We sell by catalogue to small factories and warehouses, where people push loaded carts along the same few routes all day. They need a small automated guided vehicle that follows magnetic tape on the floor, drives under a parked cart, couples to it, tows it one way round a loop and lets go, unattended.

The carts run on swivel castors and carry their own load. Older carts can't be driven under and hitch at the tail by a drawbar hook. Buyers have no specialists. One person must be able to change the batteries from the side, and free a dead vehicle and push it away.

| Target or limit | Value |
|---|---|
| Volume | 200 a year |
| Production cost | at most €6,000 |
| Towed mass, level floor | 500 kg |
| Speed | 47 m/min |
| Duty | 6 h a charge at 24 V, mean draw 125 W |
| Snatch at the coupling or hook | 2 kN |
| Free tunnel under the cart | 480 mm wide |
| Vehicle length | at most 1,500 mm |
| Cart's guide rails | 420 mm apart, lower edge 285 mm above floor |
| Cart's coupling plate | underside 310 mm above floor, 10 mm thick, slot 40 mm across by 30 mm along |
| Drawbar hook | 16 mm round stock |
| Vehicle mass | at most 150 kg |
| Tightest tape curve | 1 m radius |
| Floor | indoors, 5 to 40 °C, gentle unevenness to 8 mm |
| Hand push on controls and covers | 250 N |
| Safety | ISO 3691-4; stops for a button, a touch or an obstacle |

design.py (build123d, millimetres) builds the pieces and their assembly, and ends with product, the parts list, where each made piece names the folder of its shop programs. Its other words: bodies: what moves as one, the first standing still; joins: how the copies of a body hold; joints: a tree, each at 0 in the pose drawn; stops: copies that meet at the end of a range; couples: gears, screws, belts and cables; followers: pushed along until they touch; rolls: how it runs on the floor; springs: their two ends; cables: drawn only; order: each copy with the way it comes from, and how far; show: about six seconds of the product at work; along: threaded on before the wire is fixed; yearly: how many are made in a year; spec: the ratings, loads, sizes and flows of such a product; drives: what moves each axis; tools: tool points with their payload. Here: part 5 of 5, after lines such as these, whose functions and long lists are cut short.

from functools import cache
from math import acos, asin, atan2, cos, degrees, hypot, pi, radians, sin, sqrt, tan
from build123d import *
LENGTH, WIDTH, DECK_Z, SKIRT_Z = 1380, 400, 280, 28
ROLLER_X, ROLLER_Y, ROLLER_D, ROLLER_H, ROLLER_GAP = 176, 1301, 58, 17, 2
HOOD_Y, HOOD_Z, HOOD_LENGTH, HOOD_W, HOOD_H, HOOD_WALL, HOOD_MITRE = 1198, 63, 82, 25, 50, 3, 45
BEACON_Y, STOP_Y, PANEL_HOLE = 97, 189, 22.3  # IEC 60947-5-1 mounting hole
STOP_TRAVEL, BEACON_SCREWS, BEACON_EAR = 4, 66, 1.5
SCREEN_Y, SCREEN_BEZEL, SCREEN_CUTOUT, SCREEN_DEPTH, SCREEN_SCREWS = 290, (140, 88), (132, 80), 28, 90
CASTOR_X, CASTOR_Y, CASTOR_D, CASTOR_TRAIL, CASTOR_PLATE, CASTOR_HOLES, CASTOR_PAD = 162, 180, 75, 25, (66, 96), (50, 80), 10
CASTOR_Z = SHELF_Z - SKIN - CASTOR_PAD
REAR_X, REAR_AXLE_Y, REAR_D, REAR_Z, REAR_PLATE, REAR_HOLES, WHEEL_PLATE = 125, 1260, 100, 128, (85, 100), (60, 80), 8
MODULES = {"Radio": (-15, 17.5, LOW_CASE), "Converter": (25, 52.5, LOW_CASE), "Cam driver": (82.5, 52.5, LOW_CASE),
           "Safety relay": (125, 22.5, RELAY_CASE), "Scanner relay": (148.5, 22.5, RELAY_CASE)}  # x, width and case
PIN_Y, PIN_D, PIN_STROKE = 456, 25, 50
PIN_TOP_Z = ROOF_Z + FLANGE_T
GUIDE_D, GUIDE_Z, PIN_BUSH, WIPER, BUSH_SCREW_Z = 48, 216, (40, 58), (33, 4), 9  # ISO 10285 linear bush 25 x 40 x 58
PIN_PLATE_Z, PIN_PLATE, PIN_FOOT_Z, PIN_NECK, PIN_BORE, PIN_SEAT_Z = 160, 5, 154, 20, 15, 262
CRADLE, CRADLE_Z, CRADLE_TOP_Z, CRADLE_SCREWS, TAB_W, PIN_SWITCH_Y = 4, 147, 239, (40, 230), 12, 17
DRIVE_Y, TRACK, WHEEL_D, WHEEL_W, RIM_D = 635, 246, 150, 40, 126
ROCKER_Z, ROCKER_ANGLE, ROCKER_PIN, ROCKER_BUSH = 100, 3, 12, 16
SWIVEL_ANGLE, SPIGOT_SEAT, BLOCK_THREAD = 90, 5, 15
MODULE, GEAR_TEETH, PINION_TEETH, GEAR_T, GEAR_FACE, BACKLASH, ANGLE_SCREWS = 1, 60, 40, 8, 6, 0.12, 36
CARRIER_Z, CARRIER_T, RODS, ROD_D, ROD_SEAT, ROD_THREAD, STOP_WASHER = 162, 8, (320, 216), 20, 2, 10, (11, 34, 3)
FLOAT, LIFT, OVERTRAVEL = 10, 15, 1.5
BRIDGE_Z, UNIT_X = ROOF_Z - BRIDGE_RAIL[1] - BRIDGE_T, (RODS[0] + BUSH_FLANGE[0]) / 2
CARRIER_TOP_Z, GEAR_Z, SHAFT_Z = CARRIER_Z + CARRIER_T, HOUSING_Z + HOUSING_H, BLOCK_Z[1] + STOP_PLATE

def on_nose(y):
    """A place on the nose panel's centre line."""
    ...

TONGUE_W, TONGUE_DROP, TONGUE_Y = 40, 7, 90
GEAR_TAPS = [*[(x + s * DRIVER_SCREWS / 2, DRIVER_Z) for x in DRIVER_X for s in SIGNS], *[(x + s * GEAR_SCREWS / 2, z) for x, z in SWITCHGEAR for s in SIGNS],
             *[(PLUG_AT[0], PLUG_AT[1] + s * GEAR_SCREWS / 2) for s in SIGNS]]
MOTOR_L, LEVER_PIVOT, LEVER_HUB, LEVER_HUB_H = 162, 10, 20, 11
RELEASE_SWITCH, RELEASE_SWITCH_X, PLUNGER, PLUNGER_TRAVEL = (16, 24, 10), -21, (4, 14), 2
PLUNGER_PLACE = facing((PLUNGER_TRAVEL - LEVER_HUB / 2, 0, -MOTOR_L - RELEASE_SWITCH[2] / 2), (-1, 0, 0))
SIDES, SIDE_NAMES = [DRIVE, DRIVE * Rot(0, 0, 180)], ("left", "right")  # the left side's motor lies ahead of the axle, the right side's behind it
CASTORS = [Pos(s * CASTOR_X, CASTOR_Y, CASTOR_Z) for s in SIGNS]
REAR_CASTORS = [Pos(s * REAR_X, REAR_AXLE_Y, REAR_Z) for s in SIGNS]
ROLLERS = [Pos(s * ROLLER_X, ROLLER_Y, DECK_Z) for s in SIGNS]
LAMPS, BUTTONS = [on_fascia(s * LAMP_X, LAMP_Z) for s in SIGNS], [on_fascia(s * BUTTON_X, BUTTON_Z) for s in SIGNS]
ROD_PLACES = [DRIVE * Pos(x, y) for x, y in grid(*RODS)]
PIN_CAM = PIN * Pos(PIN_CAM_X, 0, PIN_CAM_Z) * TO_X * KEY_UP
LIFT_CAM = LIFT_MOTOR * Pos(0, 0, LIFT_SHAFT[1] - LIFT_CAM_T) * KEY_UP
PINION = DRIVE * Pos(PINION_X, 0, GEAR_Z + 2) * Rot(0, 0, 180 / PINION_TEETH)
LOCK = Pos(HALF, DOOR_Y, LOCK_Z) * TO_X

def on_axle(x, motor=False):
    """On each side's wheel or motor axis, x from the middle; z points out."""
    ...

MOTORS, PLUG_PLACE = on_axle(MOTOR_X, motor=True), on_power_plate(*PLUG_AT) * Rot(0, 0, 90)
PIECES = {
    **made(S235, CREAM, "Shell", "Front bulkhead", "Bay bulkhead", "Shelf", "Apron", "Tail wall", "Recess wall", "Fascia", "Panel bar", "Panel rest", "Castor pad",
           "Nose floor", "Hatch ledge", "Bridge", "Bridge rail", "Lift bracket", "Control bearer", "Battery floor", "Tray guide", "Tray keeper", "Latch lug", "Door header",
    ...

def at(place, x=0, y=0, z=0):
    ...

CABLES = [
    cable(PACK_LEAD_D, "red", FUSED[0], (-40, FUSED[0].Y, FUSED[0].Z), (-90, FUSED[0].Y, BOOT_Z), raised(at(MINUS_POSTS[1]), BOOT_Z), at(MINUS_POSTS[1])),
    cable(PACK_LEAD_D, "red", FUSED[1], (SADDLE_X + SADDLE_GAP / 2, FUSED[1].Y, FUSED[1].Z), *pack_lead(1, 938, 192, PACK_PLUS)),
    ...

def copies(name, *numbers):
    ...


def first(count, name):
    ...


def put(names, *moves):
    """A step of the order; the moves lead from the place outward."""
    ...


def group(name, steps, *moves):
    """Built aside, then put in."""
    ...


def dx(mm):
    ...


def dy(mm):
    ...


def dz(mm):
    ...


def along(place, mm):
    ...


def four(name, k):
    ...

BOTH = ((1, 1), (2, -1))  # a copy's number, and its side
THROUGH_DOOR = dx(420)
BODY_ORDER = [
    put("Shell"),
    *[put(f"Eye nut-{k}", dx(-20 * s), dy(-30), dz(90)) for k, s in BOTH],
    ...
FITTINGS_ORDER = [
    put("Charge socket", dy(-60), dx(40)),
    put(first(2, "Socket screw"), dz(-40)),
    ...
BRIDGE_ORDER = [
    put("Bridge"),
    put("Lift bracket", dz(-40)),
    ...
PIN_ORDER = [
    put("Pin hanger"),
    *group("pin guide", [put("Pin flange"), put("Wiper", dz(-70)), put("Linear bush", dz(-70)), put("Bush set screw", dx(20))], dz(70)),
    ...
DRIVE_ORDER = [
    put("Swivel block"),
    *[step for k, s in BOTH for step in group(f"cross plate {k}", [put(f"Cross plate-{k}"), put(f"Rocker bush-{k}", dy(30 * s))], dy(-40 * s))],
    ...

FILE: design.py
ELECTRICS_ORDER = [
    *group("power plate", [put("Power plate"), put([*first(2, "Motor driver"), *first(2, "Contactor"), "Battery guard", "Logic fuse", "Charge fuse", "Cam fuse", "Precharge resistor",
                                                    "Precharge timer", "Charge relay", "Main switch", "Battery socket"], dy(60)),
                           put(first(len(GEAR_TAPS), "Gear screw"), dy(60))], dy(10), THROUGH_DOOR),
    put(first(4, "Power plate screw"), dz(-60)),
    *group("tag reader", [put("Reader plate"), put("Tag reader", dz(-20)), put(first(2, "Reader screw"), dz(20))], dz(100), dy(-20), dz(190)),
    put(first(2, "Reader plate screw"), dz(280)),
    *group("control plate", [put("Control plate"), put(first(4, "Standoff"), dz(-20)), put("Control board", dz(20)), put(first(4, "Board screw"), dz(20)), put("Rail", dz(20)),
                             put(first(2, "Rail screw"), dz(20)), put(first(2, "Rail nut"), dz(-20)), *[put(name, dz(130)) for name in MODULES],
                             put(first(2, "Rail end clamp"), dz(130))], dz(44), dy(-20), dz(210)),
    put(first(4, "Control plate screw"), dz(250)),
    put("Nose board", dz(210)),
    put(first(8, "Nose board screw"), dz(210)),
    *[step for k, (lamp, knob) in enumerate(zip(LAMPS, BUTTONS), 1) for step in (
        put([f"Lamp base-{k}", f"Lamp lens-{k}"], along(lamp, 110)), put(copies("Lamp screw", 2 * k - 1, 2 * k), along(lamp, -22), dz(120)),
        put(f"Push button-{k}", along(knob, 120)), put(f"Button nut-{k}", along(knob, -32), dz(120)))],
    *group("nose panel", [put("Nose panel"), put(["Beacon base", "Beacon lens"], dz(80)), put("Beacon nut", dz(-30)), put(first(2, "Beacon screw"), dz(80)),
                          put("Stop collar", along(on_nose(STOP_Y), 60)), put(["Stop button", "Stop head"], along(on_nose(STOP_Y), 70)), put("Stop contacts", along(on_nose(STOP_Y), -30)),
                          put("Screen gasket", along(on_nose(SCREEN_Y), 60)), put(["Screen", "Display"], along(on_nose(SCREEN_Y), 80)), put("Screen clamp", along(on_nose(SCREEN_Y), -70)),
                          put(first(2, "Screen screw"), along(on_nose(SCREEN_Y), -50))], dy(-6), dz(130)),
    put(first(2, "Panel screw"), dz(90)),
    *group("batteries", [put("Battery tray"), put(first(2, "Strap stud"), dz(-20)), put(first(2, "Slide strip"), dz(-20)), put(first(4, "Strip screw"), dz(-20)),
                         *[put(f"Tray grip-{k}", dz(-15), dx(20 * s)) for k, s in BOTH], put(first(4, "Battery pad"), dz(110)), put("Battery-1", dz(110)),
                         put("Battery pad-7", dx(-20)), put("Battery-2", dz(190)),
                         *group("strap", [put("Battery strap"), put("Strap stud-3", dz(-180)), put(copies("Battery pad", 5, 6), dz(-150))], dz(190)),
                         put("Lead saddle", dz(30)), put(first(3, "Strap nut"), dz(190)), put(first(2, "Terminal boot"), dz(30)), put(first(2, "Terminal fuse"), dz(30)),
                         put(first(2, "Terminal screw"), dz(30))], THROUGH_DOOR),
    put("Tray latch", dy(-16), dx(100)),
    put("Battery plug", THROUGH_DOOR),
    put("Hatch", dz(40)),
    put(first(4, "Hatch screw"), dz(40)),
    *group("door", [put("Door"), put(first(2, "Door tongue"), dx(-30)), put("Door lock", dx(30)), put("Lock nut", dx(-30)), put("Lock cam", dx(-40))],
           dz(TONGUE_DROP + 2), dx(50)),  # unlocked
]


def joined(how, piece, *others):
    return [[other if other[-1].isdigit() else other + "-1", piece if piece[-1].isdigit() else piece + "-1", how] for other in others]


JOINS = [
    # The body is MIG welded, long seams in stitches; the nose's seams are TIG welded and ground flush
    *joined("weld", "Shell", "Front bulkhead", *first(2, "Bay bulkhead"), "Shelf", "Apron", "Tail wall", "Recess wall", "Fascia", "Panel bar", "Nose floor", "Hatch ledge",
            *first(2, "Bridge rail"), "Door header", "Wheel plate", "Socket hood", *first(4, "Eye nut")),
    *joined("weld", "Shelf", "Apron", "Recess wall", *first(2, "Castor pad")),
    *joined("weld", "Front bulkhead", *first(2, "Panel rest"), *first(2, "Control bearer"), *first(2, "Bridge rail")),
    *joined("weld", "Bay bulkhead-1", *first(2, "Bridge rail"), "Battery floor", "Door header"),
    *joined("weld", "Bay bulkhead-2", "Battery floor", "Door header", "Wheel plate"),
    *joined("weld", "Bridge", "Lift bracket"),
    *joined("weld", "Battery floor", *first(2, "Tray guide")),
    *[join for k in (1, 2) for join in joined("weld", f"Tray guide-{k}", f"Tray keeper-{k}")],
    *joined("weld", "Tray keeper-2", "Latch lug"),
    *joined("weld", "Door", *first(2, "Door tongue")),
    *joined("press", "Control plate", *first(4, "Standoff")),
    *joined("press", "Shelf", *first(8, "Shelf standoff")),
    *joined("press", "Battery tray", *first(2, "Strap stud")),
    *joined("press", "Battery strap", "Strap stud-3"),
    *[join for k in range(1, 5) for join in joined("press", f"Guide bush-{k}", *copies("Ball bushing", 2 * k - 1, 2 * k))],
    *joined("press", "Swivel shaft", "Lead bush"),
    *joined("press", "Swivel housing", *first(2, "Swivel bearing outer")),
    *joined("press", "Stop rod", "Stop buffer"),
    *[join for k in (1, 2) for join in (
        *joined("press", f"Guide roller-{k}", f"Roller bearing outer-{k}"), *joined("press", f"Roller stud-{k}", f"Roller bearing inner-{k}"),
        *joined("press", f"Wheel hub-{k}", *copies("Wheel bearing outer", k, k + 2)),
        *joined("glue", f"Wheel hub-{k}", f"Tyre-{k}"),  # a wheel maker casts the tread onto the primed hub
        *joined("press", f"Battery-{k}", f"Terminal boot-{k}"),
        *joined("press", f"Cross plate-{k}", f"Rocker bush-{k}", *copies("Frame dowel", *((2, 3), (1, 4))[k - 1])))],
    *joined("snap", "Tow pin", "Circlip"),
    *joined("snap", "Rail", *MODULES, *first(2, "Rail end clamp")),
    *joined("snap", "Front bulkhead", *copies("Grommet", 1, 2)),
    *joined("snap", "Bay bulkhead-1", *copies("Grommet", 3, 4, 5)),
    *joined("snap", "Bay bulkhead-2", *copies("Grommet", 6, 7, 8)),
    *joined("snap", "Shelf", "Shelf grommet"),
    *joined("snap", "Wheel plate", "Lead grommet"),
    *joined("snap", "Socket hood", "Wall grommet"),
    *joined("rests", "Battery floor", *first(2, "Slide strip")),  # the tray lies on its strips, under the keepers
    *joined("glue", "Battery tray", *first(4, "Battery pad"), *first(2, "Tray grip")),
    *joined("glue", "Battery strap", *copies("Battery pad", 5, 6)),
    *joined("glue", "Battery-1", "Battery pad-7"),
    *joined("glue", "Shell", *first(4, "Cable clip")),
    *joined("press", "Battery socket", "Battery plug"),  # its contact springs hold it, and a hand pulls it out
]

BODIES = {
    "frame": [],
    "carrier": ["Floating plate-1", *first(4, "Guide bush"), *first(8, "Ball bushing"), *first(16, "Bush screw"), *first(2, "Lift post"), "Lift bar-1", *first(2, "Post screw"),
                "Swivel housing-1", *first(4, "Housing screw"), "Stop rod-1", "Stop rod screw-1", "Stop buffer-1", *first(2, "Swivel bearing outer"), "Angle sensor-1",
                *first(2, "Angle sensor screw")],
    "swivel": ["Swivel shaft-1", "Lead bush-1", *first(2, "Swivel bearing inner"), "Swivel spacer-1", "Swivel gear-1", "Swivel locknut-1", "Stop plate-1", "Stop arm-1", "Swivel block-1",
               *first(4, "Shaft screw"), *first(2, "Rocker pin")],
    "sensor pinion": ["Angle sensor shaft-1", "Sensor pinion-1", "Pinion set screw-1"],
    "drive frame": [*[name for piece in ("Cross plate", "Rocker bush", "Side plate", "Drive motor", "Chain", "Chain guard", "Stub axle", "Axle washer", "Axle nut", "Wheel spacer", "Hub cap",
                                         "Cap screw", "Motor plate", "Tension lug", "Draw screw", "Tape sensor screw", "Tape sensor nut") for name in first(2, piece)],
                    *[name for piece in ("Frame dowel", "Guard screw", "Lug screw", "Wheel bearing inner", "Sensor plate screw") for name in first(4, piece)],
                    *first(8, "Frame screw"), *first(8, "Gearhead screw"), *first(8, "Motor plate screw"), "Sensor plate-1", "Tape sensor-1"],
    "tow pin": ["Tow pin-1", "Pin plate-1", "Circlip-1"],
    "pin cam": ["Pin motor shaft-1", "Pin cam-1", "Cam follower-1", "Cam set screw-1"],
    "lift cam": ["Lift motor shaft-1", "Lift cam-1", "Lift follower-1", "Cam set screw-2"],
    "stop head": ["Stop head-1"],
    "lock cam": ["Lock cam-1"],
}
X_AXIS, Y_AXIS, Z_AXIS = [1, 0, 0], [0, 1, 0], [0, 0, 1]


def joint(name, kind, on, moves, point, axis, **more):
    return {"name": name, "type": kind, "on": on, "moves": moves, "at": list(point), "axis": list(axis), **more}


JOINTS = [
    joint("tow pin", "slide", "frame", "tow pin", (0, PIN_Y, GUIDE_Z), Z_AXIS, range=[0, PIN_STROKE]),
    joint("pin cam", "hinge", "frame", "pin cam", at(PIN_CAM), X_AXIS),
    joint("suspension", "slide", "frame", "carrier", (0, DRIVE_Y, CARRIER_Z), Z_AXIS, range=[-FLOAT, LIFT]),
    # The cam is parked at its lowest, clear of the bar, so that the drive floats
    joint("lift cam", "hinge", "frame", "lift cam", at(LIFT_CAM), X_AXIS),
    # The swivel has no motor: the difference of the wheels' speeds steers it
    joint("swivel", "hinge", "carrier", "swivel", (0, DRIVE_Y, CARRIER_Z), Z_AXIS, range=[-SWIVEL_ANGLE, SWIVEL_ANGLE]),
    joint("angle sensor", "hinge", "carrier", "sensor pinion", at(PINION), Z_AXIS),
    # On a level floor both tyres hold the rocker level; it swings over bumps, or with the drive lifted
    joint("rocker", "hinge", "swivel", "drive frame", (0, DRIVE_Y, ROCKER_Z), Y_AXIS, range=[-ROCKER_ANGLE, ROCKER_ANGLE], holds_by="load", after={"lift cam": 180}),
    joint("stop button", "slide", "frame", "stop head", at(on_nose(STOP_Y)), along(on_nose(STOP_Y), 1), range=[-STOP_TRAVEL, 0], holds_by=["Stop head-1", "Stop button-1"]),
    joint("door lock", "hinge", "frame", "lock cam", at(LOCK), X_AXIS, range=[0, 90], holds_by=["Lock cam-1", "Door lock-1"]),
]

for k, side in enumerate(SIDE_NAMES, 1):
    BODIES.update({
        f"{side} wheel": [f"Wheel hub-{k}", f"Tyre-{k}", f"Sprocket-{k}", *copies("Wheel bearing outer", k, k + 2), *four("Wheel sprocket screw", k)],
        f"{side} motor": [f"Drive motor shaft-{k}", f"Motor sprocket-{k}", f"Hub set screw-{k}"],
        f"{side} brake lever": [f"Brake lever-{k}"],
        f"{side} release plunger": [f"Release plunger-{k}"],
        f"{side} castor": [f"Castor fork-{k}"],
        f"{side} castor wheel": [f"Castor wheel-{k}"],
        f"{side} rear wheel": [f"Rear wheel-{k}"],
        f"{side} roller": [f"Guide roller-{k}", f"Roller bearing outer-{k}"],
    })
    JOINTS += [
        joint(f"{side} wheel", "hinge", "drive frame", f"{side} wheel", at(on_axle(TRACK / 2)[k - 1]), X_AXIS),
        joint(f"{side} motor", "hinge", "drive frame", f"{side} motor", at(MOTORS[k - 1]), X_AXIS),
        joint(f"{side} brake release", "hinge", "drive frame", f"{side} brake lever", at(MOTORS[k - 1], z=-MOTOR_L), X_AXIS, range=[0, 90],
              holds_by=[f"Brake lever-{k}", f"Drive motor-{k}"]),
        joint(f"{side} release switch", "slide", "drive frame", f"{side} release plunger", at(MOTORS[k - 1] * PLUNGER_PLACE), along(MOTORS[k - 1] * PLUNGER_PLACE, 1), range=[0, PLUNGER_TRAVEL]),
        joint(f"{side} castor", "hinge", "frame", f"{side} castor", at(CASTORS[k - 1]), Z_AXIS),
        joint(f"{side} castor wheel", "hinge", f"{side} castor", f"{side} castor wheel", at(CASTORS[k - 1], 0, CASTOR_TRAIL, CASTOR_D / 2 - CASTOR_Z), X_AXIS),
        joint(f"{side} rear wheel", "hinge", "frame", f"{side} rear wheel", at(REAR_CASTORS[k - 1], 0, 0, REAR_D / 2 - REAR_Z), X_AXIS),
        joint(f"{side} roller", "hinge", "frame", f"{side} roller", at(ROLLERS[k - 1]), Z_AXIS),
    ]

product = {
    "name": "Tunnel towing AGV",
    "yearly": 200,
    "pieces": PIECES,
    "bodies": BODIES,
    "joins": JOINS,
    "joints": JOINTS,
    "stops": [
        {"joint": "swivel", "at": -SWIVEL_ANGLE, "between": ["Stop arm-1", "Stop buffer-1"]},
        {"joint": "swivel", "at": SWIVEL_ANGLE, "between": ["Stop arm-1", "Stop buffer-1"]},
        {"joint": "rocker", "at": -ROCKER_ANGLE, "between": ["Cross plate-1", "Stop plate-1"]},
        {"joint": "rocker", "at": ROCKER_ANGLE, "between": ["Cross plate-1", "Stop plate-1"]},
        {"joint": "suspension", "at": -FLOAT, "between": ["Guide bush-1", "Stop washer-1"]},
    ],
    "couples": [
        *[{"follows": f"{side} motor", "drive": f"{side} wheel", "between": [f"Motor sprocket-{k}", f"Sprocket-{k}"], "belt": f"Chain-{k}"} for k, side in enumerate(SIDE_NAMES, 1)],
        {"follows": "angle sensor", "drive": "swivel", "ratio": -GEAR_TEETH / PINION_TEETH, "between": ["Sensor pinion-1", "Swivel gear-1"]},
    ],
    "followers": [
        {"joint": "tow pin", "between": ["Pin plate-1", "Cam follower-1"], "toward": 1},
        {"joint": "suspension", "between": ["Lift bar-1", "Lift follower-1"], "toward": -1},
        *[{"joint": f"{side} release switch", "between": [f"Release plunger-{k}", f"Brake lever-{k}"], "toward": -1} for k, side in enumerate(SIDE_NAMES, 1)],
    ],
    "springs": [
        {"copy": "Pin spring-1", "from": ["frame", [0, PIN_Y, CRADLE_Z + CRADLE]], "to": ["tow pin", [0, PIN_Y, PIN_SEAT_Z]]},
        *[{"copy": f"Drive spring-{k}", "from": ["carrier", list(at(place, 0, 0, CARRIER_TOP_Z))], "to": ["frame", list(at(place, 0, 0, BRIDGE_Z))]} for k, place in enumerate(ROD_PLACES, 1)],
    ],
    # Wheels: 200 W at 3000 rpm through 30:1 at 85 % give 16 N m at 100 rpm, so 47 m/min and 430 N of pull, of which the tyres hold 420 at a friction of 0.6.
    #   It is rated to tow 500 kg on a level floor: 250 N at a rolling resistance of 0.03 and 0.1 m/s2, which they hold at 0.36.
    # Worm motors at 38 %: the pin's cam needs 1.3 N m, and 7.4 to 10.2 while the cart leans on the pin with 430 N; the lift's needs 11 N m
    "drives": [
        *[{"joint": f"{side} wheel", "by": [f"Drive motor-{k}", f"Drive motor shaft-{k}"], "rated": 16, "peak": 18, "speed": 600, "brake": True} for k, side in enumerate(SIDE_NAMES, 1)],
        {"joint": "pin cam", "by": ["Pin motor-1", "Pin motor shaft-1"], "rated": 7.2, "peak": 11, "speed": 90},
        {"joint": "lift cam", "by": ["Lift motor-1", "Lift motor shaft-1"], "rated": 18, "peak": 28, "speed": 36},
    ],
    # The cart stands on its own wheels: the pin carries no weight, only the pull under "loads"
    "tools": [{"on": "Tow pin-1", "at": [0, PIN_Y, PIN_TOP_Z], "payload_kg": 0}],
    "rolls": {"along": [0, -1, 0], "wheels": [[f"{side} {name}", f"{piece}-{k}"] for k, side in enumerate(SIDE_NAMES, 1)
                                              for name, piece in (("wheel", "Tyre"), ("castor wheel", "Castor wheel"), ("rear wheel", "Rear wheel"))]},
    "cables": CABLES,
    # Bushes, cams and chains are greased; all screws of the drive, the lift, the pin, the castors and the guide rollers, and the blanking screws, go in with medium thread locker
    "order": [
        *BODY_ORDER,
        *FITTINGS_ORDER,
        *group("bridge", BRIDGE_ORDER, dz(-290)),
        put(first(6, "Bridge screw"), dz(-290)),
        *group("pin unit", PIN_ORDER, dz(-300)),
        put(first(4, "Hanger bolt"), dy(-30), dz(80)),
        put(first(4, "Deck screw"), dz(40)),
        put(first(4, "Drive spring"), dz(-260)),
        *group("drive unit", DRIVE_ORDER, dz(-260)),
        put(first(4, "Stop washer"), dz(-170)),
        put(first(4, "Stop screw"), dz(-180)),
        put("Lead bush", dz(90)),
        put(first(2, "Lift post"), dz(140)),
        put("Lift bar", dz(70)),
        put(first(2, "Post screw"), dz(150)),
        *ELECTRICS_ORDER,
    ],
    "show": [
        {"light": True, "seconds": 0.3},
        {"move": {"roll": 400}, "seconds": 1.2},
        {"move": {"pin cam": 180}, "seconds": 1},
        {"move": {"roll": 900}, "seconds": 1.3},
        {"move": {"pin cam": 360}, "seconds": 0.8},
        *[{"move": {"swivel": angle}, "seconds": 0.7} for angle in (70, -40, 0)],
        {"move": {"lift cam": 180}, "seconds": 0.8},
        {"move": {"rocker": ROCKER_ANGLE}, "seconds": 0.3},
        {"move": {"rocker": 0}, "seconds": 0.3},
    ],
    "spec": {
        "size": [WIDTH + HOOD_W + 5, LENGTH, DECK_Z + ROLLER_GAP + ROLLER_H],
        "grams": 120000,
        "volts": 24, "watts": 125, "run_hours": 6,  # an estimate of the mean power over a working round; at 5 C the batteries must give 750 Wh
        "loads": [{"on": "Tow pin-1", "newtons": 2000, "way": [0, 1, 0], "at": [0, PIN_Y, PIN_TOP_Z]}],  # the snatch of a cart, not the steady pull
    },
}
